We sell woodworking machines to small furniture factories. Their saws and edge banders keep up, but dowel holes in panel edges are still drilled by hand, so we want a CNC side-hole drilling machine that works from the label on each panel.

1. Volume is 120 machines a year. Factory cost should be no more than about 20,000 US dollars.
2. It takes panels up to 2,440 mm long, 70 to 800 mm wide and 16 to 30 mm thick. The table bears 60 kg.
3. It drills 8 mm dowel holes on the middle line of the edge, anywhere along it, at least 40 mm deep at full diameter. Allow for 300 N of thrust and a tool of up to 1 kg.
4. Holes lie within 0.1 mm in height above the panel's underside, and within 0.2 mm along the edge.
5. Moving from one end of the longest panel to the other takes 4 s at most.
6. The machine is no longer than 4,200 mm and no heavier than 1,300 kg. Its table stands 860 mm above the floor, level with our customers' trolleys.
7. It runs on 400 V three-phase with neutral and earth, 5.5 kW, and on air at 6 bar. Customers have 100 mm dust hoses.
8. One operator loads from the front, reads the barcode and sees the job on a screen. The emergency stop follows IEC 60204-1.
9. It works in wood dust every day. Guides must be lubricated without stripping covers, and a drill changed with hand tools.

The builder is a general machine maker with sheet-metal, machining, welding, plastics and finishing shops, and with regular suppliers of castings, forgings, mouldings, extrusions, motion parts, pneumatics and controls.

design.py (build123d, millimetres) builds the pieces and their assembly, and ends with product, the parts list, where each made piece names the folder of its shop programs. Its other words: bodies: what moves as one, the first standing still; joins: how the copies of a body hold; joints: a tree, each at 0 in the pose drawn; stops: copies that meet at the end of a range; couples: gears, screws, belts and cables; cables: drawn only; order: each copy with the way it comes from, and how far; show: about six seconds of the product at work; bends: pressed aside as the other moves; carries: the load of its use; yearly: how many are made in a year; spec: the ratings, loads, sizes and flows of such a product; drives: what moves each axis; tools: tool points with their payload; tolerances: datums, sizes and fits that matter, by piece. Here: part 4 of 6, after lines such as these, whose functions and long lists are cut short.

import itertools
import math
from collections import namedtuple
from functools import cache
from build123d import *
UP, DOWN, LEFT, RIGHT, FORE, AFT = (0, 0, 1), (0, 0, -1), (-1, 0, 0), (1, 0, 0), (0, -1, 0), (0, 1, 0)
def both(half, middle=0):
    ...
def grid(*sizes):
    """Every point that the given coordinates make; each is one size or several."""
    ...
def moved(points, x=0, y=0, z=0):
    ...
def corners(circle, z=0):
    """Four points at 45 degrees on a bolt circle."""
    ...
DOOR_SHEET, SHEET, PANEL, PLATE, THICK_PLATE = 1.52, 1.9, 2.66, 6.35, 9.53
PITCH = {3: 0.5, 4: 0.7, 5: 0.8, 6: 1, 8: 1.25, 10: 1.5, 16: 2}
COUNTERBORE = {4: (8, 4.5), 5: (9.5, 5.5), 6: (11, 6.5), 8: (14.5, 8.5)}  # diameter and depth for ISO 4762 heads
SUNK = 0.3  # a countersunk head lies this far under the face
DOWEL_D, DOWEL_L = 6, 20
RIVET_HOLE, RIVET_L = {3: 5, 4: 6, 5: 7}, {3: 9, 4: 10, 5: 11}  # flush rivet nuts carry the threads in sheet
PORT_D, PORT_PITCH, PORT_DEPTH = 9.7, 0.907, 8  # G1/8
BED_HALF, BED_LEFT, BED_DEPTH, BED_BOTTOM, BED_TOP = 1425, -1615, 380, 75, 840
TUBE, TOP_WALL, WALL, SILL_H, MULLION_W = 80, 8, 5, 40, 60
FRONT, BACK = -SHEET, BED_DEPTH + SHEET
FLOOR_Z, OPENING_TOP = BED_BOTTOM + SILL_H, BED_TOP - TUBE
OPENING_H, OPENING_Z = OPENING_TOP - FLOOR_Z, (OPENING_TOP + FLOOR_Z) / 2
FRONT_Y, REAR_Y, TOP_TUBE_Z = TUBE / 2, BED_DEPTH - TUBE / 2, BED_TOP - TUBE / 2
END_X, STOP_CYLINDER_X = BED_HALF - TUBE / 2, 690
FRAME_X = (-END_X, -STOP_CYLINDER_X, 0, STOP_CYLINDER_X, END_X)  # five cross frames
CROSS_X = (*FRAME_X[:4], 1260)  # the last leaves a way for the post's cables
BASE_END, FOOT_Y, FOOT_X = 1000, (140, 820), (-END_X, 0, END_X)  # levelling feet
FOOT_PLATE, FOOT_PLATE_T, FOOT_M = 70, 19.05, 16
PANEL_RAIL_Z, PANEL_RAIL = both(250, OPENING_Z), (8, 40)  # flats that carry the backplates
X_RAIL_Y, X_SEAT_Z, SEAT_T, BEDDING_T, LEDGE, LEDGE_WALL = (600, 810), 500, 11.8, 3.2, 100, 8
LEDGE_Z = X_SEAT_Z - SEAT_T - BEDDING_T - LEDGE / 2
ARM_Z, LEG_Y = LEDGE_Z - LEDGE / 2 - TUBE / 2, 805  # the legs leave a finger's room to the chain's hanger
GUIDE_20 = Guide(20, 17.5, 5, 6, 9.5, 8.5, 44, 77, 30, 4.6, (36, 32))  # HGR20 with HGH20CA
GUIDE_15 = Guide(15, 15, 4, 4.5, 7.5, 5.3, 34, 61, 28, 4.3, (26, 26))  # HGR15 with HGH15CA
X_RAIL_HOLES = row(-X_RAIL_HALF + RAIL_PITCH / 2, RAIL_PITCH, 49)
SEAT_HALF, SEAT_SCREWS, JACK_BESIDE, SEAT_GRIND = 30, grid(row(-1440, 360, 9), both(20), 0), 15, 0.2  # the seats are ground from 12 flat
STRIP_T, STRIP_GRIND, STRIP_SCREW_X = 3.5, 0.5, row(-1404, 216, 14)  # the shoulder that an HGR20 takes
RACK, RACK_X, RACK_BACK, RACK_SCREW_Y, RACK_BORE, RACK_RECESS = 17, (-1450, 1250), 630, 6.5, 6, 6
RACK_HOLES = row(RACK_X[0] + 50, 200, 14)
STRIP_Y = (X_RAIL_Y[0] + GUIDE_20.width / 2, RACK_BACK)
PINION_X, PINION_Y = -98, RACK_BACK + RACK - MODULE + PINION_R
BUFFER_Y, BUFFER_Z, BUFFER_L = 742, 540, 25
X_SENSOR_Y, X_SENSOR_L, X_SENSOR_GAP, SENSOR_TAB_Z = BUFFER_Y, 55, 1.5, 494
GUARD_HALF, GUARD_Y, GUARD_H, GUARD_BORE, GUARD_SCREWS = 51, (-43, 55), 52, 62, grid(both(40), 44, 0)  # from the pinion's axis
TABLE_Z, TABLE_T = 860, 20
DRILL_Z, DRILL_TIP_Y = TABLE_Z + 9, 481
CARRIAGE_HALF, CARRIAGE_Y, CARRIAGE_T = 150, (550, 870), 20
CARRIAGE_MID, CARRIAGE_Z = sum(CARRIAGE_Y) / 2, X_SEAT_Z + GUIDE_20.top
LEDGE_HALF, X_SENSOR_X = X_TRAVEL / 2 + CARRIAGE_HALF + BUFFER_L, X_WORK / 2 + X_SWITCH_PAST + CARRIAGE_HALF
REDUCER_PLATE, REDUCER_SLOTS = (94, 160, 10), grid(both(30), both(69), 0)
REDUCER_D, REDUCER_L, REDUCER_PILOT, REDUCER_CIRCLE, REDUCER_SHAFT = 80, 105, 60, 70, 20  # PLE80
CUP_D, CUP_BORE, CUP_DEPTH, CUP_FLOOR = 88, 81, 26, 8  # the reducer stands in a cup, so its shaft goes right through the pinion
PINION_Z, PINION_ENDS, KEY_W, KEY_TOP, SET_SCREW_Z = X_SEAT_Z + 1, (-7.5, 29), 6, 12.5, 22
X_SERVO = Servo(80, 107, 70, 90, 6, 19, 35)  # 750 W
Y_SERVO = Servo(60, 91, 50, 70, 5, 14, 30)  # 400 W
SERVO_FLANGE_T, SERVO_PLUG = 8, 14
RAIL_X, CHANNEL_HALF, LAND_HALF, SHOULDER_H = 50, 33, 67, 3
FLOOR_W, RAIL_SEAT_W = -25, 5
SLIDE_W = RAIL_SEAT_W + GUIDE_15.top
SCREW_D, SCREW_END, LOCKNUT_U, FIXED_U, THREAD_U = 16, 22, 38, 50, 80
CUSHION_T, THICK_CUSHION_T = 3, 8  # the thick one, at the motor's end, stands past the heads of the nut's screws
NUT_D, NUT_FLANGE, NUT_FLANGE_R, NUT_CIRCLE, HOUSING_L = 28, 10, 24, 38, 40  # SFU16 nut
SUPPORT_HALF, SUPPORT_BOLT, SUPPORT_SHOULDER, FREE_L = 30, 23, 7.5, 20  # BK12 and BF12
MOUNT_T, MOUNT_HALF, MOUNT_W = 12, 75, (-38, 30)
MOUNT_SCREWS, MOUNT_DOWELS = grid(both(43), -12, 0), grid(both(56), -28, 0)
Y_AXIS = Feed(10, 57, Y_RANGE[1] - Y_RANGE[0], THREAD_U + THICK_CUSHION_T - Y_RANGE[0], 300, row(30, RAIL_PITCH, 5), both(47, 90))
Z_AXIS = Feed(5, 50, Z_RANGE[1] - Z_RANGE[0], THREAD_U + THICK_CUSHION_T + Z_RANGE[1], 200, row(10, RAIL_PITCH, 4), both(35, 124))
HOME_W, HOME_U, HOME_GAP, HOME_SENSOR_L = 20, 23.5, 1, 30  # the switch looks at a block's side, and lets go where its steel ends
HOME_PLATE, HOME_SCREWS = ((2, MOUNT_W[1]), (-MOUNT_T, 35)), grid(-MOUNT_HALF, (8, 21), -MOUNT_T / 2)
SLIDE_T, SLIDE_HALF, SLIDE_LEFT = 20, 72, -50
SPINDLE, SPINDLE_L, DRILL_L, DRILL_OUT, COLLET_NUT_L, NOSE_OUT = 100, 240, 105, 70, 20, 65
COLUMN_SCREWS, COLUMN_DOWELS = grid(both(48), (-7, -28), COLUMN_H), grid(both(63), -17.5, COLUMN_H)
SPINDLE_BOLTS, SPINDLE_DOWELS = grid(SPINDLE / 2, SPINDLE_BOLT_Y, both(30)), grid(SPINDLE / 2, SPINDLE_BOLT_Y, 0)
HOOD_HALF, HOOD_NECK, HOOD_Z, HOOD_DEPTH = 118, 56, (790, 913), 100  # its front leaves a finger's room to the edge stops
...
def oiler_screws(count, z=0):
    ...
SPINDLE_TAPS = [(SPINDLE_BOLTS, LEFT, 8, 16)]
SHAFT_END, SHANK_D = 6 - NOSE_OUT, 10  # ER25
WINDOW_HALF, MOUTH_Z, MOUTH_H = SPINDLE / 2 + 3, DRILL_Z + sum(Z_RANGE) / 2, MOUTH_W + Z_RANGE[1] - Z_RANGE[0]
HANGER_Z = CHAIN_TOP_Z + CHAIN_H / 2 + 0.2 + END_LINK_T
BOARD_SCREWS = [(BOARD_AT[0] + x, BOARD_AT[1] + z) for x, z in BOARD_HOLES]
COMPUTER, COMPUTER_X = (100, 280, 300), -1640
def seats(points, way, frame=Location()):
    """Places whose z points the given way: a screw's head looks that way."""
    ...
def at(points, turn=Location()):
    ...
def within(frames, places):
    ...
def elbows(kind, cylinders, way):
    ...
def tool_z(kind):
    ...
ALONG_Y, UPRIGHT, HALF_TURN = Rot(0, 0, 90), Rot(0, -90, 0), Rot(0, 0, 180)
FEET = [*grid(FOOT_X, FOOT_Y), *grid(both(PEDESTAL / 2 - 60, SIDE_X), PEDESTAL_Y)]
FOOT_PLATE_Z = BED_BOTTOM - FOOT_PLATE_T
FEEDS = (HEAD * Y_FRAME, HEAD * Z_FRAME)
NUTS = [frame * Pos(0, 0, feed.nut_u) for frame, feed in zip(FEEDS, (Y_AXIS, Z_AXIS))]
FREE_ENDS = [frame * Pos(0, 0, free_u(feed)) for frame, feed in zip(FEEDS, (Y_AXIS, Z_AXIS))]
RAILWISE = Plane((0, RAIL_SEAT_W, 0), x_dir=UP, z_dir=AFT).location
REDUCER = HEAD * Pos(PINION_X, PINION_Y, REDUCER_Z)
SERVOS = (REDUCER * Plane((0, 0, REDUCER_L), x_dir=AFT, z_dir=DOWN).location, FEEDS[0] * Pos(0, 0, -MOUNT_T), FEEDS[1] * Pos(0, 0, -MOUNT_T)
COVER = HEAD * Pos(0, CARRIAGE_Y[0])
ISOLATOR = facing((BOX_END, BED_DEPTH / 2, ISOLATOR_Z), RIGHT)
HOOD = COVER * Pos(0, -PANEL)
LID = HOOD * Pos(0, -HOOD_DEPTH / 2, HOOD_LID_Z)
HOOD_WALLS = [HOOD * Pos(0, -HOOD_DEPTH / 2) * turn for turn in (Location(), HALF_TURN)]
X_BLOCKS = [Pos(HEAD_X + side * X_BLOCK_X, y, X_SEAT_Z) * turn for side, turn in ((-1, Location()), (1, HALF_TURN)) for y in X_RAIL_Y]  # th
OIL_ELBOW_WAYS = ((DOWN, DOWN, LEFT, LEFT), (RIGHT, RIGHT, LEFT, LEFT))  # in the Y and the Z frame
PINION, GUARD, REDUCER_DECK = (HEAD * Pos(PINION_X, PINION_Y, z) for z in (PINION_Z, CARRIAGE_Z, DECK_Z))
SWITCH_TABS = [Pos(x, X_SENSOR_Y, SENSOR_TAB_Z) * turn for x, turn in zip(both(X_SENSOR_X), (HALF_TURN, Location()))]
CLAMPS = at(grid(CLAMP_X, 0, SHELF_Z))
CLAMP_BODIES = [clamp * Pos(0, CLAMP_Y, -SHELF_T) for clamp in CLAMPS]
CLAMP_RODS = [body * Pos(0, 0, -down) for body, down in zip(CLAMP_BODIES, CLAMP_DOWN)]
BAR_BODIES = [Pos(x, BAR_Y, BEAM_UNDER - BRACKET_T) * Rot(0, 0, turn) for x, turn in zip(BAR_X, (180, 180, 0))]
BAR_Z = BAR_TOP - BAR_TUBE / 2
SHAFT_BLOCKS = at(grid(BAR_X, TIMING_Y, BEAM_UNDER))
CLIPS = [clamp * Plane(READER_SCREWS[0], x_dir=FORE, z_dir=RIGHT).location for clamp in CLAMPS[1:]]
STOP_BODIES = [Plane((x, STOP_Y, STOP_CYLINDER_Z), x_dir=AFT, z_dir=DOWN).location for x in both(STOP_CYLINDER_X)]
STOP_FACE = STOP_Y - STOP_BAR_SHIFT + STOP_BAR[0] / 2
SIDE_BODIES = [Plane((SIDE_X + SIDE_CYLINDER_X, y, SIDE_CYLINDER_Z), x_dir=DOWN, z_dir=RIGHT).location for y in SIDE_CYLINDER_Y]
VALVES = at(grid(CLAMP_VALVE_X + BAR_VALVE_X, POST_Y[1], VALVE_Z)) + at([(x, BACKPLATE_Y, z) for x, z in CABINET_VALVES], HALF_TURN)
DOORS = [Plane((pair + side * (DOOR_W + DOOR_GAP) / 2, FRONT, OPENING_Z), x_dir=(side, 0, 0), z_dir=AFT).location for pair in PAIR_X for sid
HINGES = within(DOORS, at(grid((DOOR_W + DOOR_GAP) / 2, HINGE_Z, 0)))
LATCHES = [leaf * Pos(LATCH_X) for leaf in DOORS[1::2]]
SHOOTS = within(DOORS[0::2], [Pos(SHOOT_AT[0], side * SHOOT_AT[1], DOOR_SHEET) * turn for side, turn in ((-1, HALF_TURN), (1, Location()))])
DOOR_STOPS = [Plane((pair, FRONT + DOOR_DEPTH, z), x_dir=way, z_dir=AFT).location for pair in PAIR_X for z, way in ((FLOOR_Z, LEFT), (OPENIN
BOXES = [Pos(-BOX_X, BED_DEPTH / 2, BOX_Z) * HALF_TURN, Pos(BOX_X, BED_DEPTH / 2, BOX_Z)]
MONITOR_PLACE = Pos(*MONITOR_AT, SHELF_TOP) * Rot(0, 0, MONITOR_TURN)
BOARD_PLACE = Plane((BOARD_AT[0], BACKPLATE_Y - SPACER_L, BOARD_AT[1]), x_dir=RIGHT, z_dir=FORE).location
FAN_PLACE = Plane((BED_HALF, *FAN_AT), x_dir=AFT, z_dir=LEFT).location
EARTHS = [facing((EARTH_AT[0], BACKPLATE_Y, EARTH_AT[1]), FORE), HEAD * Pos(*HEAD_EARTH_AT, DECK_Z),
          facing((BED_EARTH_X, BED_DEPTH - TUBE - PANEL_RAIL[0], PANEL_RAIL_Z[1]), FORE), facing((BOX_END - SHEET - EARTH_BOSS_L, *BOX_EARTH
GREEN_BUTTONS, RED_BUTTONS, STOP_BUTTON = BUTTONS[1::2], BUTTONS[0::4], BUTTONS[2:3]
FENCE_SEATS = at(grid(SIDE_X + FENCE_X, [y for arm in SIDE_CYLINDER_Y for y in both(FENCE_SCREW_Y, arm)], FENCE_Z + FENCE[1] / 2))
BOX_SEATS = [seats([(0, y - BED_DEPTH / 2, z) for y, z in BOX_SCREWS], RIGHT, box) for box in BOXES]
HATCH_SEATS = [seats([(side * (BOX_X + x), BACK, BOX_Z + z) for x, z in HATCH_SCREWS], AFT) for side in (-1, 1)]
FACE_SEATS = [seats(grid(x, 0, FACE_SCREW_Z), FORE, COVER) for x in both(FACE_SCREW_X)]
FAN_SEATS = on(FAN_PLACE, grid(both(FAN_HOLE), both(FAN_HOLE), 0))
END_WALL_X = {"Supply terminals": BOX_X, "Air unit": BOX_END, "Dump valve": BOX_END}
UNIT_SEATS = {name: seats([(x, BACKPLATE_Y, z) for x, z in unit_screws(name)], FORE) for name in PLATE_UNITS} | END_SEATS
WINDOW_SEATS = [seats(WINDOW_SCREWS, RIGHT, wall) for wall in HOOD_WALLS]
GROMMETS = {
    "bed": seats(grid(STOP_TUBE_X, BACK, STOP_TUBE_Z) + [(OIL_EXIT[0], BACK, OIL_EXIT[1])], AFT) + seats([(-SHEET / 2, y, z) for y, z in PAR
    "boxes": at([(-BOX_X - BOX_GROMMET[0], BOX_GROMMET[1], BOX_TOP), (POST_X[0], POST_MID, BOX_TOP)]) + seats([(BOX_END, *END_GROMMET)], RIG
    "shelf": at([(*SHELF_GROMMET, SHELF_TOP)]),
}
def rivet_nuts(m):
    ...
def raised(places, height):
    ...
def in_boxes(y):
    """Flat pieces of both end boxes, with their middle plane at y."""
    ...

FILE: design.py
def on_plate(name):
    xs, z, *_ = PLATE_UNITS[name]
    return at(grid(xs, BACKPLATE_Y, z))


def on_end(name):
    ys, z, *_ = END_UNITS[name]
    return at(grid(END_WALL_X[name], ys, z), ALONG_Y)


PLACES = {
    # Bed
    "Sill": [Pos(-BED_HALF, FRONT_Y, BED_BOTTOM + SILL_H / 2)],
    "Base tube": at(grid(FRAME_X, 0, BED_BOTTOM + SILL_H / 2), ALONG_Y),
    "Foot plate": at([(x, y, FOOT_PLATE_Z) for x, y in FEET]),
    "Rear upright": at(grid(FRAME_X[::2], REAR_Y, FLOOR_Z), ALONG_Y * UPRIGHT * Rot(180, 0, 0)),
    "Stop upright": at(grid(both(STOP_CYLINDER_X), REAR_Y, OPENING_Z)),
    "Front upright": [Pos(-END_X, FRONT_Y, OPENING_Z) * Rot(0, 180, 0), Pos(END_X, FRONT_Y, OPENING_Z)],
    "Mullion": [Pos(0, FRONT_Y, OPENING_Z)],
    "Front top tube": [Pos(0, FRONT_Y, TOP_TUBE_Z)],
    "Rear top tube": [Pos(0, REAR_Y, TOP_TUBE_Z)],
    "Top cross tube": at(grid(CROSS_X, TUBE, TOP_TUBE_Z), ALONG_Y),
    "Overhang cap": [Pos(BED_LEFT - PANEL, 0, TOP_TUBE_Z)],
    "Panel rail": at(grid(0, BED_DEPTH - TUBE, PANEL_RAIL_Z)),
    "Ledge arm": at(grid(FRAME_X, BED_DEPTH, ARM_Z), ALONG_Y),
    "Ledge leg": at(grid(FRAME_X, LEG_Y, FLOOR_Z), ALONG_Y * UPRIGHT * Rot(180, 0, 0)),
    "Ledge tube": at(grid(0, X_RAIL_Y, LEDGE_Z)),
    "Front seat": [Pos(0, X_RAIL_Y[0], X_SEAT_Z)],
    "Rear seat": [Pos(0, X_RAIL_Y[1], X_SEAT_Z)],
    "Seat bedding": at(grid(0, X_RAIL_Y, X_SEAT_Z - SEAT_T - BEDDING_T)),
    "Seat screw": [Pos(x, rail + y, X_SEAT_Z - SUNK) for rail in X_RAIL_Y for x, y, _ in SEAT_SCREWS],
    "Datum strip": [Pos(0, sum(STRIP_Y) / 2, X_SEAT_Z)],
    "Strip screw": at(grid(STRIP_SCREW_X, sum(STRIP_Y) / 2, X_SEAT_Z + STRIP_T - SUNK)),
    "Ledge end": at(grid((-LEDGE_HALF - THICK_PLATE, LEDGE_HALF), 0, LEDGE_Z)),
    "Switch tab": SWITCH_TABS,
    "Floor sheet": [Pos(0, 0, FLOOR_Z)],
    "Partition": [Pos(0, 0, 0)],
    "Roof sheet": [Pos(0, 0, OPENING_TOP - SHEET)],
    "Front skin": [Pos(0, 0, 0)],
    "Rear skin": [Pos(0, BACK, 0)],
    "Left end sheet": [Pos(-BOX_X, 0, 0)],
    "Right end sheet": [Pos(BED_HALF, 0, 0)],
    "Door stop": DOOR_STOPS,
    "Chain tray": [Pos(0, CHAIN_Y, FLOOR_Z)],
    "Tube plug": [Plane((x, BASE_END, BED_BOTTOM + SILL_H / 2), x_dir=RIGHT, z_dir=AFT).location for x in FRAME_X],
    "Levelling foot": at(FEET),
    "Foot nut": at([(x, y, FOOT_PLATE_Z - 8) for x, y in FEET]),
    # X axis
    "X rail": at(grid(0, X_RAIL_Y, X_SEAT_Z)),
    "X rail screw": at(grid(X_RAIL_HOLES, X_RAIL_Y, X_SEAT_Z + GUIDE_20.height - GUIDE_20.recess)),
    "Rail cap": at(grid(X_RAIL_HOLES, X_RAIL_Y, X_SEAT_Z + GUIDE_20.height)),
    "X block": X_BLOCKS,
    "Rack": [Pos(0, RACK_BACK, X_SEAT_Z)],
    "Rack screw": at(grid(RACK_HOLES, RACK_BACK + RACK_SCREW_Y, X_SEAT_Z + RACK - RACK_RECESS)),
    "X buffer": [facing((side * LEDGE_HALF, BUFFER_Y, BUFFER_Z), (-side, 0, 0)) for side in (-1, 1)],
    "X switch": at(grid(both(X_SENSOR_X), X_SENSOR_Y, CARRIAGE_Z - X_SENSOR_GAP)),
    "X switch nut": within(SWITCH_TABS, [Pos(0, 0, PLATE), facing((0, 0, 0), DOWN)]),
    "Carriage": [HEAD * CARRIAGE_AT],
    "X block screw": seats(moved(X_BLOCK_HOLES, z=-COUNTERBORE[5][1]), UP, HEAD),
    "Reducer plate": [REDUCER_DECK],
    "Reducer plate washer": on(REDUCER_DECK, moved(REDUCER_SLOTS, z=REDUCER_PLATE[2])),
    "Reducer plate screw": on(REDUCER_DECK, moved(REDUCER_SLOTS, z=REDUCER_PLATE[2] + 1.6)),
    "Reducer case": [REDUCER],
    "Reducer output": [REDUCER],
    "Reducer input": [REDUCER],
    "Reducer screw": seats(corners(REDUCER_CIRCLE, -CUP_FLOOR), DOWN, REDUCER),
    "Pinion": [PINION],
    "Pinion screw": seats([(PINION_X + KEY_TOP + 6, PINION_Y, PINION_Z + SET_SCREW_Z)], RIGHT, HEAD),
    "Pinion washer": seats([(0, 0, PINION_ENDS[0])], DOWN, PINION),
    "Pinion end screw": seats([(0, 0, PINION_ENDS[0] - 3)], DOWN, PINION),
    "Pinion guard": [GUARD],
    "Guard screw": seats(moved(GUARD_SCREWS, z=COUNTERBORE[5][1] - GUARD_H), DOWN, GUARD),
    "X motor": [SERVOS[0]],
    "X rotor": [SERVOS[0]],
    "X motor screw": seats(corners(X_SERVO.circle, -SERVO_FLANGE_T), DOWN, SERVOS[0]),
    "Oil distributor": [HEAD * OILERS[0]],
    "Slide distributor": within([HEAD], OILERS[1:]),
    "Oil distributor screw": [place for oiler, count in zip(OILERS, (X_OUTLETS, FEED_OUTLETS, FEED_OUTLETS)) for place in on(HEAD * oiler, oiler_screws(count, OILER_H))],
    "Oil union": within(X_BLOCKS, seats(END_PORT_TAPS[0][0], RIGHT)) + within(NUTS, seats(NUT_TAPS[0][0], AFT)),
    "Oil elbow": [frame * Plane(port, x_dir=way, z_dir=AFT).location for frame, feed, ways in zip(FEEDS, (Y_AXIS, Z_AXIS), OIL_ELBOW_WAYS) for port, way in zip(block_ports(feed, SLIDE_W + SLIDE_T), ways)],
    "Lead comb": within([HEAD], COMBS),
    "Comb screw": within([HEAD], within(COMBS, seats(moved(COMB_SCREWS, y=SHEET), AFT))),
    "Chain hanger": [HEAD * Pos(0, CARRIAGE_Y[1], CARRIAGE_Z)],
    "Hanger screw": seats(grid(HANGER_SCREW_X, CARRIAGE_Y[1] + PANEL, CARRIAGE_Z + CARRIAGE_T / 2), AFT, HEAD),
    "Cable chain": [Pos(0, CHAIN_Y, CHAIN_Z)],
    "Chain end": [HEAD * Pos(0, CHAIN_Y, HANGER_Z)],
    "Chain tray screw": seats(grid(CHAIN_SCREWS, CHAIN_Y, FLOOR_Z), DOWN),
    "Chain tray nut": at(grid(CHAIN_SCREWS, CHAIN_Y, FLOOR_Z + SHEET + END_LINK_T)),
    "Chain hanger screw": seats(grid(CHAIN_SCREWS, CHAIN_Y, HANGER_Z - END_LINK_T + SUNK), DOWN, HEAD),
    "Chain hanger nut": seats(grid(CHAIN_SCREWS, CHAIN_Y, HANGER_Z + PANEL), UP, HEAD),
    # Y and Z axes: of a shared piece, the first copies are Y's
    "Y rail": [FEEDS[0] * Pos(x) * RAILWISE for x in both(RAIL_X)],
    "Z rail": [FEEDS[1] * Pos(x) * RAILWISE for x in both(RAIL_X)],
    "Y rail screw": seats(grid(both(RAIL_X), RAIL_SEAT_W + GUIDE_15.height - GUIDE_15.recess, Y_AXIS.rail_holes), AFT, FEEDS[0]),
    "Z rail screw": seats(grid(both(RAIL_X), RAIL_SEAT_W + GUIDE_15.height - GUIDE_15.recess, Z_AXIS.rail_holes), AFT, FEEDS[1]),
    "Feed block": [frame * Pos(x, 0, u) * RAILWISE for frame, feed in zip(FEEDS, (Y_AXIS, Z_AXIS)) for x, u in grid(both(RAIL_X), feed.blocks_u)],
    "Y ball screw": [FEEDS[0]],
    "Y ball nut": [NUTS[0]],
    "Z ball screw": [FEEDS[1]],
    "Z ball nut": [NUTS[1]],
    "Nut housing": [nut * Pos(0, 0, NUT_FLANGE) for nut in NUTS],
    "Ball nut screw": within(NUTS, seats(corners(NUT_CIRCLE), DOWN)),
    "Fixed support": FEEDS,
    "Fixed bearing": FEEDS,
    "Locknut": within(FEEDS, [Pos(0, 0, LOCKNUT_U)]),
    "Free support": FREE_ENDS,
    "Free outer ring": within(FREE_ENDS, [Pos(0, 0, 2)]),
    "Free inner ring": within(FREE_ENDS, [Pos(0, 0, 2)]),
    "Circlip": within(FREE_ENDS, [Pos(0, 0, 10)]),
    "Thick cushion": within(FEEDS, [Pos(0, 0, THREAD_U)]),
    "Cushion": within(FREE_ENDS, [Pos(0, 0, -CUSHION_T)]),
    "Support screw": [place for frame, feed in zip(FEEDS, (Y_AXIS, Z_AXIS)) for place in seats(support_holes(feed, SUPPORT_SHOULDER), AFT, frame)],
    "Coupling": FEEDS,
    "Motor mount": FEEDS,
    "Mount dowel": within(FEEDS, at(moved(MOUNT_DOWELS, z=-10))),
    "Mount screw": within(FEEDS, seats(moved(MOUNT_SCREWS, z=-MOUNT_T), DOWN)),
    "Home plate": FEEDS,
    "Home plate screw": within(FEEDS, seats(moved(HOME_SCREWS, x=-PANEL), LEFT)),
    "Home switch": within(FEEDS, seats([(-RAIL_X - GUIDE_15.block_w / 2 - HOME_GAP, HOME_W, HOME_U)], RIGHT)),
    "Home switch nut": within(FEEDS, seats([(-MOUNT_HALF, HOME_W, HOME_U)], RIGHT) + seats([(-MOUNT_HALF - PANEL, HOME_W, HOME_U)], LEFT)),
    "Y motor": [SERVOS[1]],
    "Y rotor": [SERVOS[1]],
    "Z motor": [SERVOS[2]],
    "Z rotor": [SERVOS[2]],
    "Feed motor screw": within(SERVOS[1:], seats(corners(Y_SERVO.circle, -SERVO_FLANGE_T), DOWN)),
    "Y slide": [HEAD * SLIDE_AT],
    "Column": [FEEDS[1]],
    "Column dowel": on(FEEDS[1], moved(COLUMN_DOWELS, z=-10)),
    "Column screw": on(FEEDS[1], moved(COLUMN_SCREWS, z=SLIDE_T - COUNTERBORE[8][1])),
    "Feed block screw": [place for frame, feed in zip(FEEDS, (Y_AXIS, Z_AXIS)) for place in seats(block_holes(feed, SLIDE_W + SLIDE_T - COUNTERBORE[4][1]), AFT, frame)],
    "Housing screw": [place for frame, feed in zip(FEEDS, (Y_AXIS, Z_AXIS)) for place in seats(housing_holes(feed, SLIDE_W + SLIDE_T - COUNTERBORE[5][1]), AFT, frame)],
    "Z plate": [HEAD * Z_PLATE_AT],
    # Spindle
    "Spindle motor": [HEAD * SPINDLE_AT],
    "Spindle shaft": [HEAD * SPINDLE_AT],
    "Spindle screw": seats(moved(SPINDLE_BOLTS, x=SLIDE_T - COUNTERBORE[8][1]), RIGHT, HEAD * SPINDLE_AT),
    "Spindle dowel": seats(moved(SPINDLE_DOWELS, x=-DOWEL_L / 2), RIGHT, HEAD * SPINDLE_AT),
    "Collet": [HEAD * SPINDLE_AT],
    "Collet nut": [HEAD * SPINDLE_AT],
    "Drill": [HEAD * facing((0, DRILL_TIP_Y, DRILL_Z), AFT)],
    # Head cover and dust hood
    "Cover roof": [COVER],
    "Cover left": [COVER],
    "Cover right": [COVER],
    "Cover screw": [HEAD * facing((side * (CARRIAGE_HALF + SHEET), y, z), (side, 0, 0)) for side in (-1, 1) for y, z in COVER_SCREWS],
    "Cover face": [COVER],
    "Curtain": [COVER],
    "Face screw": raised(FACE_SEATS[0] + FACE_SEATS[1], PANEL),
    "Hood back": [HOOD],
    "Hood wall": HOOD_WALLS,
    "Hood front": [HOOD * Pos(0, PANEL - HOOD_DEPTH)],
    "Hood lid": [LID],
    "Hood brush": [HOOD * Pos(0, -HOOD_DEPTH, MOUTH_Z)],
    "Hood hatch": HOOD_WALLS,
    "Thumb screw": raised(WINDOW_SEATS[0] + WINDOW_SEATS[1], SHEET),
    "Hood screw": seats(HOOD_SCREWS, AFT, COVER),
    "Dust spigot": [LID * Pos(0, 0, PANEL)],
    "Spigot screw": on(LID, moved(SPIGOT_SCREWS, z=PANEL + 2)),
    # Table and edge stops
    "Left table": [Pos(BRIDGE_X, 0, BED_TOP)],
    "Middle table": [Pos(BRIDGE_X, 0, BED_TOP)],
    "Right table": [Pos(BRIDGE_X, 0, BED_TOP)],
    "Table screw": at(grid(TABLE_SCREW_X, (FRONT_Y, REAR_Y), TABLE_Z - SUNK)),
    "Side stop": [Pos(SIDE_STOP_X, 0, TABLE_Z)],
    "Side stop dowel": at(moved(SIDE_STOP_DOWELS, x=SIDE_STOP_X, z=TABLE_Z + SIDE_STOP[1] - DOWEL_L)),
    "Side stop screw": at(moved(SIDE_STOP_SCREWS, x=SIDE_STOP_X, z=TABLE_Z + SIDE_STOP[1] - SUNK)),
    "Stop cylinder": STOP_BODIES,
    "Stop rods": STOP_BODIES,
    "Stop elbow": elbows(STOP, STOP_BODIES, FORE),
    "Stop switch": within(STOP_BODIES, [Pos(*STOP_REED_AT)]),
    "Stop cylinder screw": within(STOP_BODIES, seats(moved(STOP.side, x=STOP.thick / 2 - COUNTERBORE[STOP.screw][1]), RIGHT)),
    "Stop bar": [Pos(0, STOP_Y - STOP_BAR_SHIFT, STOP_BAR_Z)],
    "Stop bar screw": at(grid(STOP_BAR_BOLTS, STOP_Y, STOP_BAR_Z + STOP_BAR[1] / 2)),
    "Stop plate": at(grid(STOP_X, STOP_FACE, STOP_BAR_Z)),
    "Stop plate screw": seats(grid([x for stop in STOP_X for x in both(STOP_SCREW_X, stop)], STOP_FACE + PLATE, STOP_BAR_Z), AFT),
    "Stop guide": [Pos(STOP_BAR_X[0], STOP_Y, TOP_TUBE_Z) * Rot(0, 180, 0), Pos(STOP_BAR_X[1], STOP_Y, TOP_TUBE_Z)],
    "Stop guide washer": seats([(x, STOP_Y + GUIDE_BACK - GUIDE_RECESS[1], z) for x, z in GUIDE_SCREW_AT], AFT),
    "Stop guide screw": seats([(x, STOP_Y + GUIDE_BACK - GUIDE_RECESS[1] + 1.6, z) for x, z in GUIDE_SCREW_AT], AFT),
    # Bridge
    "Post foot": at(grid(POST_X, 0, BED_TOP)),
    "Left post": [Pos(POST_X[0], POST_MID, BED_TOP + POST_FOOT_T)],
    "Right post": [Pos(POST_X[1], POST_MID, BED_TOP + POST_FOOT_T)],
    "Beam": [BEAM_AT],
    "Post bolt": at(grid(POST_BOLTS_X, POST_BOLT_Y, BED_TOP + POST_FOOT_T - SUNK)),
    "Post cover": at(grid(POST_X, POST_Y[0], BEAM_TOP)),
    "Post cover screw": seats(grid(POST_X, POST_Y[0] - PANEL, POST_COVER_SCREW_Z), FORE),
    "Round rail": ROUND_RAILS,
    "Round rail screw": within(ROUND_RAILS, at(ROUND_RAIL_HOLES)),
    "Left fascia": [Pos(BRIDGE_X, 0, 0)],
    "Right fascia": [Pos(BRIDGE_X, 0, 0)],
    "Fascia cheek": at(grid(both(FASCIA_HALF + SHEET / 2, BRIDGE_X - SHEET / 2), 0, 0)),
    "Fascia screw": seats(grid([BRIDGE_X + x for x in FASCIA_SCREW_X], POST_Y[1] + SHEET, FASCIA_SCREW_Z), AFT),
    "Green button": GREEN_BUTTONS,
    "Green cap": GREEN_BUTTONS,
    "Red button": RED_BUTTONS,
    "Red cap": RED_BUTTONS,
    "Emergency stop": STOP_BUTTON,
    "Mushroom": STOP_BUTTON,
    "Button nut": within(BUTTONS, [Pos(0, 0, -SHEET - 5)]),
    "Valve": VALVES,
    "Valve screw": within(VALVES, seats(moved(VALVE_SCREWS, y=VALVE[1]), AFT)),
    "Air plug": seats([(-VALVE_TEE_HALF, VALVE[1] / 2, VALVE_TEE)], LEFT, VALVES[-1]),
    "Air branch": within(VALVES[-2:], at(grid(both(VALVE_PORT_X), VALVE[1] / 2, -VALVE_OUTLET))),
    # Clamps
    "Bushing": [Plane((x, BEAM_FACE, z), x_dir=RIGHT, z_dir=FORE).location for x, z in grid(CLAMP_X, ROUND_RAIL_Z)],
    "Carrier plate": CLAMPS,
    "Carrier rib": CLAMPS,
    "Carrier shelf": CLAMPS,
    "Bushing screw": within(CLAMPS, seats(moved(CARRIER_HOLES, y=COUNTERBORE[6][1]), FORE)),
    "Rib screw": within(CLAMPS, seats(grid(0, CARRIER_Y - COUNTERBORE[5][1], RIB_SCREW_Z), AFT)),
    "Shelf screw": within(CLAMPS, seats(moved(SHELF_BOLTS, z=COUNTERBORE[6][1] - SHELF_T), DOWN)),
    "Rail clamp": CLAMPS,
    "Rail clamp screw": within(CLAMPS, seats(moved(LOCK_SCREWS, x=LOCK_W - COUNTERBORE[5][1]), RIGHT)),
    "Lock lever": [Pos(x + LEVER_AT[0], LEVER_AT[1], ROUND_RAIL_Z[0] - SHAFT_D / 2) * Rot(0, 0, LEVER_SET) for x in CLAMP_X],
    "Clamp cylinder": CLAMP_BODIES,
    "Clamp rods": CLAMP_RODS,
    "Clamp elbow": elbows(CLAMP, CLAMP_BODIES, AFT),
    "Reed switch": within(CLAMP_BODIES, [Pos(*REED_AT)]),
    "Clamp cylinder screw": within(CLAMP_BODIES, at(moved(CLAMP.rear, z=SHELF_T))),
    "Clamp shoe": within(CLAMP_RODS, [Pos(0, 0, tool_z(CLAMP))]),
    "Shoe screw": within(CLAMP_RODS, seats([(x, y, tool_z(CLAMP) - SHOE_T + COUNTERBORE[8][1]) for x, y in CLAMP.tool], DOWN)),
    "Clamp pad": within(CLAMP_RODS, [Pos(0, 0, tool_z(CLAMP) - SHOE_T)]),
    "Barcode reader": [Pos(CLAMP_X[0] + CARRIER_W / 2, CARRIER_Y - CARRIER_T / 2, BEAM_Z)],
    "Reader screw": seats(moved(READER_SCREWS, x=READER[0] - 6), RIGHT, CLAMPS[0]),
    "Lead clip": CLIPS,
    "Clip screw": raised(CLIPS, 2),
    # Pressure bar
    "Bar bracket": at(grid(BAR_X, 0, BEAM_UNDER)),
    "Bracket screw": seats([(bar + x, y, BEAM_UNDER - BRACKET_T) for bar in BAR_X for x, y in BRACKET_SCREWS], DOWN),
    "Bar cylinder": BAR_BODIES,
    "Bar rods": BAR_BODIES,
    "Bar elbow": elbows(BAR, BAR_BODIES[:2], FORE) + elbows(BAR, BAR_BODIES[2:], AFT),
    "Bar cylinder screw": within(BAR_BODIES, at(moved(BAR.rear, z=BRACKET_T - COUNTERBORE[6][1]))),
    "Pressure bar": [Pos(BAR_X[1], BAR_Y, BAR_Z)],
    "Bar screw": seats(grid([BAR_X[1] + x for x in BAR_BOLTS], BAR_Y, BAR_TOP - BAR_WALL), DOWN),
    "Bar plug": [facing((BAR_X[1] + side * BAR_HALF, BAR_Y, BAR_Z), (side, 0, 0)) for side in (-1, 1)],
    "Bar pad": [Pos(BAR_X[1], BAR_Y, BAR_Z - BAR_TUBE / 2)],
    "Round rack": at(grid(ROUND_RACKS_X, BAR_Y, BAR_TOP)),
    "Rack bush": at(grid(ROUND_RACKS_X, BAR_Y, BEAM_UNDER - BRACKET_T)),
    "Timing shaft": [Pos(0, TIMING_Y, TIMING_Z)],
    "Timing pinion": [Pos(x, TIMING_Y, TIMING_Z) * (Location() if side > 0 else HALF_TURN) for x, side in zip(ROUND_RACKS_X, BAR_SIDES)],
    "Timing pin": at(grid(TIMING_PINS_X, TIMING_Y, TIMING_Z - TIMING_HUB[0] / 2)),
    "Shaft block": [place * (Location() if side > 0 else HALF_TURN) for place, side in zip(SHAFT_BLOCKS, BAR_SIDES)],
    "Shaft block screw": within(SHAFT_BLOCKS, at(moved(SHAFT_BLOCK_SCREWS, z=SHAFT_BLOCK[2]))),
    # Side table
    "Side flange": [Pos(SIDE_X, FRONT, 0)],

    "Side tube": at(grid(both((SIDE_W - SIDE_TUBE) / 2, SIDE_X), 0, SIDE_Z), ALONG_Y),
    "Side cross tube": at(grid(SIDE_X - SIDE_CROSS_HALF, SIDE_CROSS_Y, SIDE_Z)),
    "Positioner tube": at(grid(SIDE_X, SIDE_CYLINDER_Y, SIDE_Z)),
    "Side nose": [Pos(SIDE_X, SIDE_TUBE_Y[0], SIDE_Z)],
    "Pedestal front": [Pos(SIDE_X, PEDESTAL_Y, 0)],
    "Pedestal back": [Pos(SIDE_X, PEDESTAL_Y, 0) * HALF_TURN],
    "Pedestal tube": [Pos(SIDE_X, PEDESTAL_Y, BED_BOTTOM + SILL_H / 2)],
    "Side washer": seats([(SIDE_X + x, FRONT - THICK_PLATE, z) for x, z in SIDE_BOLTS], FORE),
    "Side bolt": seats([(SIDE_X + x, FRONT - THICK_PLATE - 1.6, z) for x, z in SIDE_BOLTS], FORE),
    "Side top": at(grid(SIDE_X, SIDE_TOP_Y, TABLE_Z - SIDE_TOP_T)),
    "Side top screw": at([(SIDE_X + x, top + y, TABLE_Z - SUNK) for top in SIDE_TOP_Y for x, y in SIDE_TOP_SCREWS]),
    "Side cylinder": SIDE_BODIES,
    "Side rods": within(SIDE_BODIES, [Pos(0, 0, -SIDE.stroke)]),
    "Side elbow": elbows(SIDE, SIDE_BODIES, UP),
    "Side cylinder screw": within(SIDE_BODIES, seats(moved(SIDE.side, x=SIDE.thick / 2 - COUNTERBORE[SIDE.screw][1]), RIGHT)),
    "Fence arm": at(grid(SIDE_X, SIDE_CYLINDER_Y, 0)),
    "Fence arm screw": seats([(SIDE_X + FENCE_ARM_X - PLATE, arm + y, SIDE_CYLINDER_Z) for arm in SIDE_CYLINDER_Y for _, y in SIDE.tool], LEFT),
    "Fence": [Pos(SIDE_X + FENCE_X, 0, FENCE_Z) * ALONG_Y],
    "Fence screw": raised(FENCE_SEATS, PLATE),
    "Fence plug": [Plane((SIDE_X + FENCE_X, y, FENCE_Z), x_dir=RIGHT, z_dir=way).location for y, way in zip(FENCE_Y, (FORE, AFT))],
    # End boxes
    "Left box shell": BOXES[:1],
    "Right box shell": BOXES[1:],
    "Box front": in_boxes(-SHEET / 2),
    "Box panel": in_boxes(SHEET / 2),
    "Box back": in_boxes(BED_DEPTH + SHEET / 2),
    "Box screw": raised(BOX_SEATS[0] + BOX_SEATS[1], SHEET),
    "Box hatch": in_boxes(BACK + SHEET / 2),
    "Hatch screw": raised(HATCH_SEATS[0] + HATCH_SEATS[1], SHEET),
    # Monitor
    "Shelf bracket": [Pos(0, 0, 0)],
    "Shelf bracket screw": seats([(x, -PLATE, z) for x, z in ARM_SCREWS], FORE),
    "Strut foot": [Pos(*STRUT_AT, ARM_TOP)],
    "Strut screw": seats(grid(STRUT_AT[0], both(STRUT_SCREW_Y, STRUT_AT[1]), ARM_TOP - PLATE + SUNK), DOWN),
    "Strut": [Pos(*STRUT_AT, STRUT_Z[0]) * Rot(0, -STRUT_LEAN, 0)],
    "Shelf plate": [Pos(*SHELF_MID, STRUT_Z[1])],
    "Monitor shelf": [Pos(*SHELF_MID, SHELF_TOP) * Rot(180, 0, 0)],
    "Monitor base": [MONITOR_PLACE],
    "Monitor": [MONITOR_PLACE],
    "Screen": [MONITOR_PLACE],
    "Computer": [Pos(COMPUTER_X, BED_DEPTH / 2, BED_BOTTOM + SHEET)],
    # Electrics and air
    "Electric backplate": [Pos(PAIR_X[1], BACKPLATE_Y + PANEL, OPENING_Z)],
    "Air backplate": [Pos(PAIR_X[0], BACKPLATE_Y + PANEL, OPENING_Z)],
    "Backplate screw": seats(grid([pair + x for pair in PAIR_X for x in BACKPLATE_SCREW_X], BACKPLATE_Y, PANEL_RAIL_Z), FORE),
    "DIN rail": [Pos(0, BACKPLATE_Y, DIN_Z)],
    "DIN rail screw": seats(grid(DIN_SCREW_X, BACKPLATE_Y - 1, DIN_Z), FORE),
    "Breaker": [Pos(DIN_UNITS["Breaker"][0], BACKPLATE_Y, DIN_Z)],
    "Contactor": [Pos(DIN_UNITS["Contactor"][0], BACKPLATE_Y, DIN_Z)],
    "Terminal block": [Pos(DIN_UNITS["Terminal block"][0], BACKPLATE_Y, DIN_Z)],
    "Drive breaker": [Pos(DIN_UNITS["Drive breaker"][0], BACKPLATE_Y, DIN_Z)],
    "Control breaker": [Pos(DIN_UNITS["Control breaker"][0], BACKPLATE_Y, DIN_Z)],
    "Power supply": [Pos(DIN_UNITS["Power supply"][0], BACKPLATE_Y, DIN_Z)],
    "Safety relay": [Pos(DIN_UNITS["Safety relay"][0], BACKPLATE_Y, DIN_Z)],
    "Neutral bar": [Pos(DIN_UNITS["Neutral bar"][0], BACKPLATE_Y, DIN_Z)],
    "Earth bar": [Pos(DIN_UNITS["Earth bar"][0], BACKPLATE_Y, DIN_Z)],
    "Mains filter": on_plate("Mains filter"),
    "Servo drive": on_plate("Servo drive"),
    "Inverter": on_plate("Inverter"),
    "Brake resistor": on_plate("Brake resistor"),
    "Motion controller": on_plate("Motion controller"),
    "Air unit": on_end("Air unit"),
    "Dump valve": on_end("Dump valve"),
    "Supply terminals": on_end("Supply terminals"),
    "Oil pump": on_plate("Oil pump"),
    "Unit screw": raised([seat for places in UNIT_SEATS.values() for seat in places], 2),
    "Earth boss": raised(EARTHS[3:], -EARTH_BOSS_L),
    "Earth washer": EARTHS,
    "Earth lug": within(EARTHS, [Pos(0, 0, 0.6)]),
    "Earth screw": within(EARTHS, [Pos(0, 0, 1.6)]),
    "Spacer": seats([(x, BACKPLATE_Y, z) for x, z in BOARD_SCREWS], FORE),
    "Output board": [BOARD_PLACE],
    "Board screw": on(BOARD_PLACE, [(x, y, BOARD[2]) for x, y in BOARD_HOLES]),
    "Fan": [FAN_PLACE],
    "Fan screw": raised(FAN_SEATS, FAN[1]),
    "Air filter": [Plane((x, y, z), x_dir=LEFT, z_dir=AFT).location for x, y, z in [(EXIT_FILTER[0], BACK, EXIT_FILTER[1]), *grid(both(BOX_X + BOX_L / 2), BACK + SHEET, BOX_Z + HATCH_FILTER_Z)]],
    "Gland": seats([(BOX_END, BED_DEPTH / 2, GLAND_Z)], RIGHT),
    "Gland nut": seats([(BOX_END - SHEET, BED_DEPTH / 2, GLAND_Z)], LEFT),
    "Isolator": [ISOLATOR],
    "Isolator plate": [ISOLATOR],
    "Isolator knob": [ISOLATOR],
    "Grommet": [place for places in GROMMETS.values() for place in places],
    "Post grommet": seats(grid(POST_X, POST_Y[1], POST_OUTLET_Z), AFT),
    "Slot grommet": [Pos(CHAIN_ENTRY[0], BACK, CHAIN_ENTRY[1]), Plane((POST_X[1], POST_MID, OPENING_TOP), x_dir=AFT, z_dir=RIGHT).location],
    "End grommet": seats([(-BOX_X, *FAN_AT)], LEFT) + seats([(BOX_X, *MAINS_ENTRY)], RIGHT),
    # Doors
    "Plain door": DOORS[0::2],
    "Latch door": DOORS[1::2],
    "Hinge strip": within(DOORS, [Pos(DOOR_HINGE_HOLES[0][0], 0, DOOR_SHEET)]),
    "Frame leaf": HINGES,
    "Door leaf": HINGES,
    "Frame leaf screw": within(HINGES, seats(grid(HINGE_HOLE, both(HINGE_HOLE), SUNK - HINGE_T), DOWN)),
    "Door leaf screw": within(HINGES, seats(grid(-HINGE_HOLE, both(HINGE_HOLE), SUNK - HINGE_T), DOWN)),
    "Latch case": LATCHES,
    "Latch barrel": LATCHES,
    "Latch screw": within(LATCHES, at(grid(0, both(LATCH_SCREW_Z), DOOR_SHEET))),
    "Latch cam": LATCHES,
    "Cam screw": within(LATCHES, [Pos(0, 0, CAM_Z + CAM_T)]),
    "Key": LATCHES[1:],
    "Bolt case": SHOOTS,
    "Shoot bolt": SHOOTS,
    "Door magnet": within(DOOR_STOPS, at(grid(both(CATCH_X), CATCH_Z, 0))),
    # Threads in sheet and thin tube
    "Rivet nut M3": rivet_nuts(3),
    "Rivet nut M4": rivet_nuts(4),
    "Rivet nut M5": rivet_nuts(5),
}


def placed(name, piece):
    return [place * piece for place in PLACES[name]]


# What the pieces are

STEEL, DOOR_STEEL, GALVANISED, ALLOY, PHENOLIC = "mild steel S235", "steel DC01", "galvanised steel DX51D", "aluminium 6061-T6", "phenolic laminate"
GREY, BLUE, BLACK_PAINT, BLACK, DARK, RED, ANODISED = "#e4e5e9 paint", "#00b1dc paint", "black paint", "black plastic", "#2c2d33 plastic", "#e8304a plastic", "aluminium"
RACK_SET = "helical rack and pinion set, module 1.5, 30 teeth"
REDUCER_UNIT = "planetary reducer PLE80, 10:1, with input clamp ring"
TIMING_SET = "round rack 15 and spur pinion set, module 1.5, 24 teeth"
CHAIN_UNIT = "cable chain 25 x 100, R125, with end links and tie combs"
X_MOTOR, Y_MOTOR = "servo motor 230 V 750 W, 2.4 N m, 17-bit encoder", "servo motor 230 V 400 W, 1.27 N m, 17-bit encoder"
Z_MOTOR = Y_MOTOR + ", 24 V brake"
Y_SCREW, Z_SCREW = "ball screw SFU1610 with nut", "ball screw SFU1605 with nut"
FIXED_UNIT = "support unit BK12 with paired angular contact bearings"
SPINDLE_UNIT = "air-cooled spindle motor 380 V 3.5 kW, 18000 rpm, ER25"
HANDLE_UNIT = "lockable main switch handle, with its shaft and two detents"
SHOOT_UNIT = "weld-on shoot bolt 8 with ball detent"
MONITOR_UNIT, LATCH_UNIT = "17 inch touch monitor, 24 V 20 W", "quarter-turn cabinet lock"


def cylinder(kind):
    return f"three-rod guided air cylinder {kind.bore} x {kind.stroke}"


def thread(male, d, pitch, start, end):
    return {"male": male, "d": d, "pitch": pitch, "from": list(start), "to": list(end)}


def stud(d, z0, z1, pitch=None):
    return thread(True, d, pitch or PITCH[d], (0, 0, z0), (0, 0, z1))


def collar(d, z0, z1, pitch):
    return thread(False, d, pitch, (0, 0, z0), (0, 0, z1))


def tapped(patterns):
    return [thread(False, d, PITCH.get(d, PORT_PITCH), p, Vector(p) + Vector(way) * depth) for points, way, d, depth in patterns for p in points]


def made(folder, material, finish):
    return {"folder": folder, "material": material, "finish": finish}


def bought(name, finish, grams, threads=()):
    return {"bought": name, "finish": finish, "grams": grams, **({"threads": threads} if threads else {})}


def rivet_nut(m, grams):
    return bought(f"flush knurled rivet nut M{m}", "zinc steel", grams, [collar(m, 0, -RIVET_L[m], PITCH[m])])


ELBOW = ("push-in throttle elbow G1/8 for 6 mm tube", BLACK, 25, [stud(PORT_D, 0, -6, PORT_PITCH)])
BUTTON_THREAD = [stud(22, 0, -20, 1)]

PIECES = {
    "Sill": made("sill", STEEL, GREY),
    "Base tube": made("base_tube", STEEL, GREY),
    "Foot plate": made("foot_plate", STEEL, GREY),
    "Rear upright": made("rear_upright", STEEL, GREY),
    "Stop upright": made("stop_upright", STEEL, GREY),
    "Front upright": made("front_upright", STEEL, GREY),
    "Mullion": made("mullion", STEEL, GREY),
    "Front top tube": made("front_top_tube", STEEL, GREY),
    "Rear top tube": made("rear_top_tube", STEEL, GREY),
    "Top cross tube": made("top_cross_tube", STEEL, GREY),
    "Overhang cap": made("overhang_cap", STEEL, GREY),
    "Panel rail": made("panel_rail", STEEL, GREY),
    "Ledge arm": made("ledge_arm", STEEL, GREY),
    "Ledge leg": made("ledge_leg", STEEL, GREY),
    "Ledge tube": made("ledge_tube", STEEL, GREY),
    "Front seat": made("front_seat", STEEL, "steel"),
    "Rear seat": made("rear_seat", STEEL, "steel"),
    "Seat bedding": bought("epoxy chocking resin", "dark grey plastic", 900),
    "Seat screw": {"bought": "ISO10642 M6x25"},
    "Datum strip": made("datum_strip", STEEL, "steel"),
    "Strip screw": {"bought": "ISO10642 M4x12"},
    "Ledge end": made("ledge_end", STEEL, GREY),
    "Switch tab": made("switch_tab", STEEL, GREY),
    "Floor sheet": made("floor_sheet", STEEL, GREY),
    "Partition": made("partition", STEEL, GREY),
    "Roof sheet": made("roof_sheet", STEEL, GREY),
    "Front skin": made("front_skin", STEEL, GREY),
    "Rear skin": made("rear_skin", STEEL, GREY),
    "Left end sheet": made("left_end_sheet", STEEL, GREY),
    "Right end sheet": made("right_end_sheet", STEEL, GREY),
    "Door stop": made("door_stop", STEEL, GREY),
    "Chain tray": made("chain_tray", STEEL, GREY),
    "Tube plug": bought("ribbed tube plug 80 x 40", BLACK, 25),
    "Levelling foot": bought("levelling foot M16, pad 80", "zinc steel", 520, [stud(FOOT_M, 95, 26)]),
    "Foot nut": {"bought": "ISO4035 M16"},
    "X rail": bought("profile rail HGR20, 2940 long", "steel", 6500),
    "X rail screw": {"bought": "ISO4762 M5x20"},
    "Rail cap": bought("rail bolt cap C5", "green plastic", 0.2),
    "X block": bought("sealed guide block HGH20CA", "steel", 300, tapped(block_taps(GUIDE_20) + END_PORT_TAPS)),
    "Rack": bought(RACK_SET, "blackened steel", 5500),
    "Rack screw": {"bought": "ISO4762 M5x20"},
    "X buffer": bought("rubber buffer 25 x 25 with M8 stud", "black rubber", 25, [stud(8, 0, -THICK_PLATE)]),
    "X switch": bought("inductive proximity switch M12, 24 V, range 4 on all metals", "chrome", 40, [stud(12, 0, -X_SENSOR_L, 1)]),
    "X switch nut": bought("sensor lock nut M12x1", "chrome", 4, [collar(12, 0, 4, 1)]),
    "Carriage": made("carriage", ALLOY, ANODISED),
    "X block screw": {"bought": "ISO4762 M5x20"},
    "Reducer plate": made("reducer_plate", ALLOY, ANODISED),
    "Reducer plate washer": {"bought": "ISO7089 M6"},
    "Reducer plate screw": {"bought": "ISO4762 M6x25"},
    "Reducer case": bought(REDUCER_UNIT, "aluminium", 1500, tapped(REDUCER_TAPS)),
    "Reducer output": bought(REDUCER_UNIT, "steel", 700, tapped(OUTPUT_TAPS)),
    "Reducer input": bought(REDUCER_UNIT, "steel", 250),
    "Reducer screw": {"bought": "ISO4762 M6x20"},
    "Pinion": bought(RACK_SET, "blackened steel", 280, tapped(PINION_TAPS)),
    "Pinion screw": {"bought": "ISO4026 M5x6"},
    "Pinion washer": bought("shaft end washer 28 x 3 for M6", "blackened steel", 14),
    "Pinion end screw": {"bought": "ISO4762 M6x16"},
    "Pinion guard": made("pinion_guard", ALLOY, ANODISED),
    "Guard screw": {"bought": "ISO4762 M5x60"},
    "X motor": bought(X_MOTOR, "black paint", 1700),
    "X rotor": bought(X_MOTOR, "steel", 700),
    "X motor screw": {"bought": "ISO4762 M6x20"},
    "Oil distributor": bought("oil distributor, four metered outlets", "brass", 170),
    "Slide distributor": bought("oil distributor, five metered outlets, with end plug", "brass", 195),
    "Oil distributor screw": {"bought": "ISO4762 M5x30"},
    "Oil union": bought("oil line union M6 for 3 mm tube", "brass", 4, [stud(OIL_M, 0, -5)]),
    "Oil elbow": bought("swivel oil line elbow M6 for 3 mm tube", "brass", 8, [stud(OIL_M, 0, -5)]),
    "Lead comb": made("lead_comb", GALVANISED, "zinc steel"),
    "Comb screw": {"bought": "ISO7380 M4x10"},
    "Chain hanger": made("chain_hanger", STEEL, GREY),
    "Hanger screw": {"bought": "ISO4762 M6x16"},
    "Cable chain": bought(CHAIN_UNIT, BLACK, 1900),
    "Chain end": bought(CHAIN_UNIT, BLACK, 110),
    "Chain tray screw": {"bought": "ISO7380 M5x12"},
    "Chain tray nut": {"bought": "ISO4032 M5"},
    "Chain hanger screw": {"bought": "ISO10642 M5x16"},
    "Chain hanger nut": {"bought": "ISO4032 M5"},
    "Y rail": bought("profile rail HGR15, 300 long", "steel", 435),
    "Z rail": bought("profile rail HGR15, 200 long", "steel", 290),
    "Y rail screw": {"bought": "ISO4762 M4x20"},
    "Z rail screw": {"bought": "ISO4762 M4x20"},
    "Feed block": bought("sealed guide block HGH15CA with top oil ports", "steel", 180, tapped(block_taps(GUIDE_15))),
    "Y ball screw": bought(Y_SCREW, "steel", 350, [stud(12, LOCKNUT_U - 1, FIXED_U + 1, 1)]),
    "Y ball nut": bought(Y_SCREW, "steel", 240, tapped(NUT_TAPS)),
    "Z ball screw": bought(Z_SCREW, "steel", 240, [stud(12, LOCKNUT_U - 1, FIXED_U + 1, 1)]),
    "Z ball nut": bought(Z_SCREW, "steel", 220, tapped(NUT_TAPS)),
    "Nut housing": made("nut_housing", ALLOY, ANODISED),
    "Ball nut screw": {"bought": "ISO4762 M5x20"},
    "Fixed support": bought(FIXED_UNIT, "blackened steel", 350),
    "Fixed bearing": bought(FIXED_UNIT, "steel", 45),
    "Locknut": bought("precision locknut M12x1", "blackened steel", 20, [collar(12, 0, FIXED_U - 0.5 - LOCKNUT_U, 1)]),
    "Free support": bought("ball screw support housing BF12", "blackened steel", 250),
    "Free outer ring": {"bought": "BEARING 6000"},
    "Free inner ring": {"bought": "BEARING 6000"},
    "Circlip": bought("circlip DIN 471, 10 x 1", "blackened steel", 0.5),
    "Thick cushion": made("thick_cushion", "rubber NBR", "black rubber"),
    "Cushion": made("cushion", "rubber NBR", "black rubber"),
    "Support screw": {"bought": "ISO4762 M6x45"},
    "Coupling": bought("clamp coupling 30 x 35, bores 14 and 10", "aluminium", 50),
    "Motor mount": made("motor_mount", ALLOY, ANODISED),
    "Mount dowel": {"bought": "ISO2338 6x20"},
    "Mount screw": {"bought": "ISO4762 M6x25"},
    "Home plate": made("home_plate", GALVANISED, "zinc steel"),
    "Home plate screw": {"bought": "ISO7380 M4x10"},
    "Home switch": bought("flush inductive proximity switch M8, 24 V, range 2", "chrome", 15, [stud(8, 0, -HOME_SENSOR_L, 1)]),
    "Home switch nut": bought("sensor lock nut M8x1", "chrome", 3, [collar(8, 0, 4, 1)]),
    "Y motor": bought(Y_MOTOR, "black paint", 850),
    "Y rotor": bought(Y_MOTOR, "steel", 300),
    "Z motor": bought(Z_MOTOR, "black paint", 1150),
    "Z rotor": bought(Z_MOTOR, "steel", 400),
    "Feed motor screw": {"bought": "ISO4762 M5x16"},
    "Y slide": made("y_slide", ALLOY, ANODISED),
    "Column": made("column", STEEL, "blackened steel"),
    "Column dowel": {"bought": "ISO2338 6x20"},
    "Column screw": {"bought": "ISO4762 M8x25"},
    "Feed block screw": {"bought": "ISO4762 M4x20"},
    "Housing screw": {"bought": "ISO4762 M5x25"},
    "Z plate": made("z_plate", ALLOY, ANODISED),
    "Spindle motor": bought(SPINDLE_UNIT, "black paint", 6500, tapped(SPINDLE_TAPS)),
    "Spindle shaft": bought(SPINDLE_UNIT, "steel", 2900, [thread(True, 32, 1.5, (0, SHAFT_END, 0), (0, SHAFT_END + 18, 0))]),
    "Spindle screw": {"bought": "ISO4762 M8x25"},
    "Spindle dowel": {"bought": "ISO2338 6x20"},
    "Collet": bought("spring collet ER25, clamp range 9 to 10", "steel", 65),
    "Collet nut": bought("collet nut ER25", "blackened steel", 90, [thread(False, 32, 1.5, (0, SHAFT_END, 0), (0, COLLET_NUT_L - NOSE_OUT, 0))]),
    "Drill": bought("carbide dowel drill 8 x 105, shank 10", "steel", 40),
    "Cover roof": made("cover_roof", STEEL, GREY),
    "Cover left": made("cover_left", STEEL, GREY),
    "Cover right": made("cover_right", STEEL, GREY),
    "Cover screw": {"bought": "ISO7380 M5x10"},
    "Cover face": made("cover_face", "aluminium 5052-H32", ANODISED),
    "Curtain": made("curtain", "rubber NBR", "black rubber"),
    "Face screw": {"bought": "ISO7380 M4x10"},
    "Hood back": made("hood_back", STEEL, BLACK_PAINT),
    "Hood wall": made("hood_wall", STEEL, BLACK_PAINT),
    "Hood front": made("hood_front", STEEL, BLACK_PAINT),
    "Hood lid": made("hood_lid", STEEL, BLACK_PAINT),
    "Hood brush": bought("self-adhesive strip brush, 22 high", BLACK, 15),
    "Hood hatch": made("hood_hatch", STEEL, BLACK_PAINT),
    "Thumb screw": bought("knurled thumb screw DIN 653 M4 x 10", "blackened steel", 6, [stud(4, 0, -10)]),
    "Hood screw": {"bought": "ISO7380 M4x10"},
    "Dust spigot": bought("flanged dust hose spigot 100", "zinc steel", 230),
    "Spigot screw": {"bought": "ISO7380 M4x10"},
    "Left table": made("left_table", PHENOLIC, DARK),
    "Middle table": made("middle_table", PHENOLIC, DARK),
    "Right table": made("right_table", PHENOLIC, DARK),
    "Table screw": {"bought": "ISO10642 M6x30"},
    "Side stop": made("side_stop", ALLOY, "black anodised aluminium"),
    "Side stop dowel": {"bought": "ISO2338 6x20"},
    "Side stop screw": {"bought": "ISO10642 M6x40"},
    "Stop cylinder": bought(cylinder(STOP), "aluminium", 900, tapped(body_taps(STOP))),
    "Stop rods": bought(cylinder(STOP), "chrome", 700, tapped(tool_taps(STOP))),
    "Stop elbow": bought(*ELBOW),
    "Stop switch": bought("reed switch 24 V with groove clamp", BLACK, 1),
    "Stop cylinder screw": {"bought": "ISO4762 M6x50"},
    "Stop bar": made("stop_bar", STEEL, GREY),
    "Stop bar screw": {"bought": "ISO4762 M6x50"},
    "Stop plate": made("stop_plate", STEEL, "blackened steel"),
    "Stop plate screw": {"bought": "ISO7380 M6x20"},
    "Stop guide": made("stop_guide", "acetal (POM)", BLACK),
    "Stop guide washer": bought("large washer ISO 7093 M6", "zinc steel", 2.8),
    "Stop guide screw": {"bought": "ISO7380 M6x50"},
    "Post foot": made("post_foot", STEEL, GREY),
    "Left post": made("left_post", STEEL, GREY),
    "Right post": made("right_post", STEEL, GREY),
    "Beam": made("beam", STEEL, "#a9a9ae paint"),
    "Post bolt": {"bought": "ISO10642 M8x30"},
    "Post cover": made("post_cover", STEEL, GREY),
    "Post cover screw": {"bought": "ISO7380 M5x10"},
    "Round rail": bought("supported round rail SBR25, 2790 long", "chrome", 14800),
    "Round rail screw": {"bought": "ISO4762 M6x12"},
    "Left fascia": made("left_fascia", STEEL, GREY),
    "Right fascia": made("right_fascia", STEEL, GREY),
    "Fascia cheek": made("fascia_cheek", STEEL, GREY),
    "Fascia screw": {"bought": "ISO7380 M5x10"},
    "Green button": bought("push button 22 mm, green, 24 V", "chrome", 35, BUTTON_THREAD),
    "Green cap": bought("push button 22 mm, green, 24 V", "#12a579 plastic", 4),
    "Red button": bought("push button 22 mm, red, 24 V", "chrome", 35, BUTTON_THREAD),
    "Red cap": bought("push button 22 mm, red, 24 V", RED, 4),
    "Emergency stop": bought("emergency stop button 22 mm, two break contacts", "chrome", 45, BUTTON_THREAD),
    "Mushroom": bought("emergency stop button 22 mm, two break contacts", RED, 15),
    "Button nut": bought("panel nut M22x1", "zinc steel", 8, [collar(22, 0, 5, 1)]),
    "Valve": bought("5/2 solenoid valve G1/8, 24 V 3 W, with push-in fittings and silencers", "aluminium", 220),
    "Valve screw": {"bought": "ISO4762 M4x30"},
    "Air plug": bought("push-in blanking plug 8", BLACK, 2),
    "Air branch": bought("plug-in Y branch for 6 mm tube", BLACK, 7),
    "Bushing": bought("open ball bushing block SBR25UU", "aluminium", 450, tapped(BUSHING_TAPS)),
    "Carrier plate": made("carrier_plate", ALLOY, ANODISED),
    "Carrier rib": made("carrier_rib", ALLOY, ANODISED),
    "Carrier shelf": made("carrier_shelf", ALLOY, ANODISED),
    "Bushing screw": {"bought": "ISO4762 M6x20"},
    "Rib screw": {"bought": "ISO4762 M5x20"},
    "Shelf screw": {"bought": "ISO4762 M6x20"},
    "Rail clamp": made("rail_clamp", ALLOY, "black anodised aluminium"),
    "Rail clamp screw": {"bought": "ISO4762 M5x30"},
    "Lock lever": bought("adjustable hand lever M8 x 20 with brass tip", BLACK_PAINT, 70, [stud(8, 0, -LEVER_STUD)]),
    "Clamp cylinder": bought(cylinder(CLAMP), "aluminium", 2700, tapped(body_taps(CLAMP))),
    "Clamp rods": bought(cylinder(CLAMP), "chrome", 1800, tapped(tool_taps(CLAMP))),
    "Clamp elbow": bought(*ELBOW),
    "Reed switch": bought("reed switch 24 V with groove clamp", BLACK, 1),
    "Clamp cylinder screw": {"bought": "ISO4762 M8x30"},
    "Clamp shoe": made("clamp_shoe", ALLOY, "black anodised aluminium"),
    "Shoe screw": {"bought": "ISO4762 M8x16"},
    "Clamp pad": made("clamp_pad", "rubber NR", "#d2bf8c rubber"),
    "Barcode reader": bought("fixed barcode reader, USB 5 V", BLACK, 120),
    "Reader screw": {"bought": "ISO4762 M4x50"},
    "Lead clip": bought("nylon cable clip 4 for an M4 screw", BLACK, 0.5),
    "Clip screw": {"bought": "ISO7380 M4x10"},
    "Bar bracket": made("bar_bracket", ALLOY, ANODISED),
    "Bracket screw": {"bought": "ISO4762 M6x22"},
    "Bar cylinder": bought(cylinder(BAR), "aluminium", 1500, tapped(body_taps(BAR))),
    "Bar rods": bought(cylinder(BAR), "blackened steel", 1000, tapped(tool_taps(BAR))),
    "Bar elbow": bought(*ELBOW),
    "Bar cylinder screw": {"bought": "ISO4762 M6x20"},
    "Pressure bar": made("pressure_bar", "aluminium 6063-T6", ANODISED),
    "Bar screw": {"bought": "ISO4762 M6x16"},
    "Bar plug": bought("ribbed tube plug 40 x 40", "light grey plastic", 10),
    "Bar pad": made("bar_pad", "rubber NR", "light grey rubber"),
    "Round rack": bought(TIMING_SET, "steel", 360, tapped(ROUND_RACK_TAPS)),
    "Rack bush": bought("sintered bronze bush 15 x 19 x 15", "bronze", 11),
    "Timing shaft": made("timing_shaft", "steel C45", "steel"),
    "Timing pinion": bought(TIMING_SET, "blackened steel", 115),
    "Timing pin": {"bought": "ISO2338 5x30"},
    "Shaft block": made("shaft_block", "acetal (POM)", BLACK),
    "Shaft block screw": {"bought": "ISO4762 M5x55"},
    "Side flange": made("side_flange", STEEL, GREY),
    "Side tube": made("side_tube", STEEL, GREY),
    "Side cross tube": made("side_cross_tube", STEEL, GREY),
    "Positioner tube": made("positioner_tube", STEEL, GREY),
    "Side nose": made("side_nose", STEEL, GREY),
    "Pedestal front": made("pedestal_front", STEEL, GREY),
    "Pedestal back": made("pedestal_back", STEEL, GREY),
    "Pedestal tube": made("pedestal_tube", STEEL, GREY),
    "Side washer": {"bought": "ISO7089 M8"},
    "Side bolt": {"bought": "ISO4762 M8x25"},
    "Side top": made("side_top", PHENOLIC, DARK),
    "Side top screw": {"bought": "ISO10642 M5x16"},
    "Side cylinder": bought(cylinder(SIDE), "aluminium", 600, tapped(body_taps(SIDE))),
    "Side rods": bought(cylinder(SIDE), "blackened steel", 380, tapped(tool_taps(SIDE))),
    "Side elbow": bought(*ELBOW),
    "Side cylinder screw": {"bought": "ISO4762 M4x30"},
    "Fence arm": made("fence_arm", STEEL, GREY),
    "Fence arm screw": {"bought": "ISO4762 M4x16"},
    "Fence": made("fence", "aluminium 6063-T6", ANODISED),
    "Fence screw": {"bought": "ISO7380 M5x16"},
    "Fence plug": bought("ribbed tube plug 30 x 20", BLACK, 4),
    "Left box shell": made("left_box_shell", STEEL, GREY),
    "Right box shell": made("right_box_shell", STEEL, GREY),
    "Box front": made("box_front", STEEL, GREY),
    "Box panel": made("box_panel", STEEL, GREY),
    "Box back": made("box_back", STEEL, GREY),
    "Box screw": {"bought": "ISO7380 M5x10"},
    "Box hatch": made("box_hatch", STEEL, GREY),
    "Hatch screw": {"bought": "ISO7380 M4x10"},
    "Shelf bracket": made("shelf_bracket", STEEL, BLACK_PAINT),
    "Shelf bracket screw": {"bought": "ISO4762 M8x16"},
    "Strut foot": made("strut_foot", STEEL, GREY),
    "Strut screw": {"bought": "ISO10642 M6x12"},
    "Strut": made("strut", STEEL, GREY),
    "Shelf plate": made("shelf_plate", STEEL, GREY),
    "Monitor shelf": made("monitor_shelf", STEEL, GREY),
    "Monitor base": bought(MONITOR_UNIT, "light grey plastic", 1300),
    "Monitor": bought(MONITOR_UNIT, BLACK, 2400),
    "Screen": bought(MONITOR_UNIT, "#8d80a3 plastic", 500),
    "Computer": bought("small industrial computer, 24 V 60 W", "dark grey paint", 4500),
    "Electric backplate": made("electric_backplate", GALVANISED, "zinc steel"),
    "Air backplate": made("air_backplate", GALVANISED, "zinc steel"),
    "Backplate screw": {"bought": "ISO7380 M6x10"},
    "DIN rail": bought("top-hat rail TS 35, 600 long", "zinc steel", 200),
    "DIN rail screw": {"bought": "ISO7380 M4x8"},
    "Breaker": bought("circuit breaker, three poles and neutral, 400 V 20 A", "white plastic", 460),
    "Contactor": bought("contactor 400 V 25 A, coil 24 V", "dark grey plastic", 450),
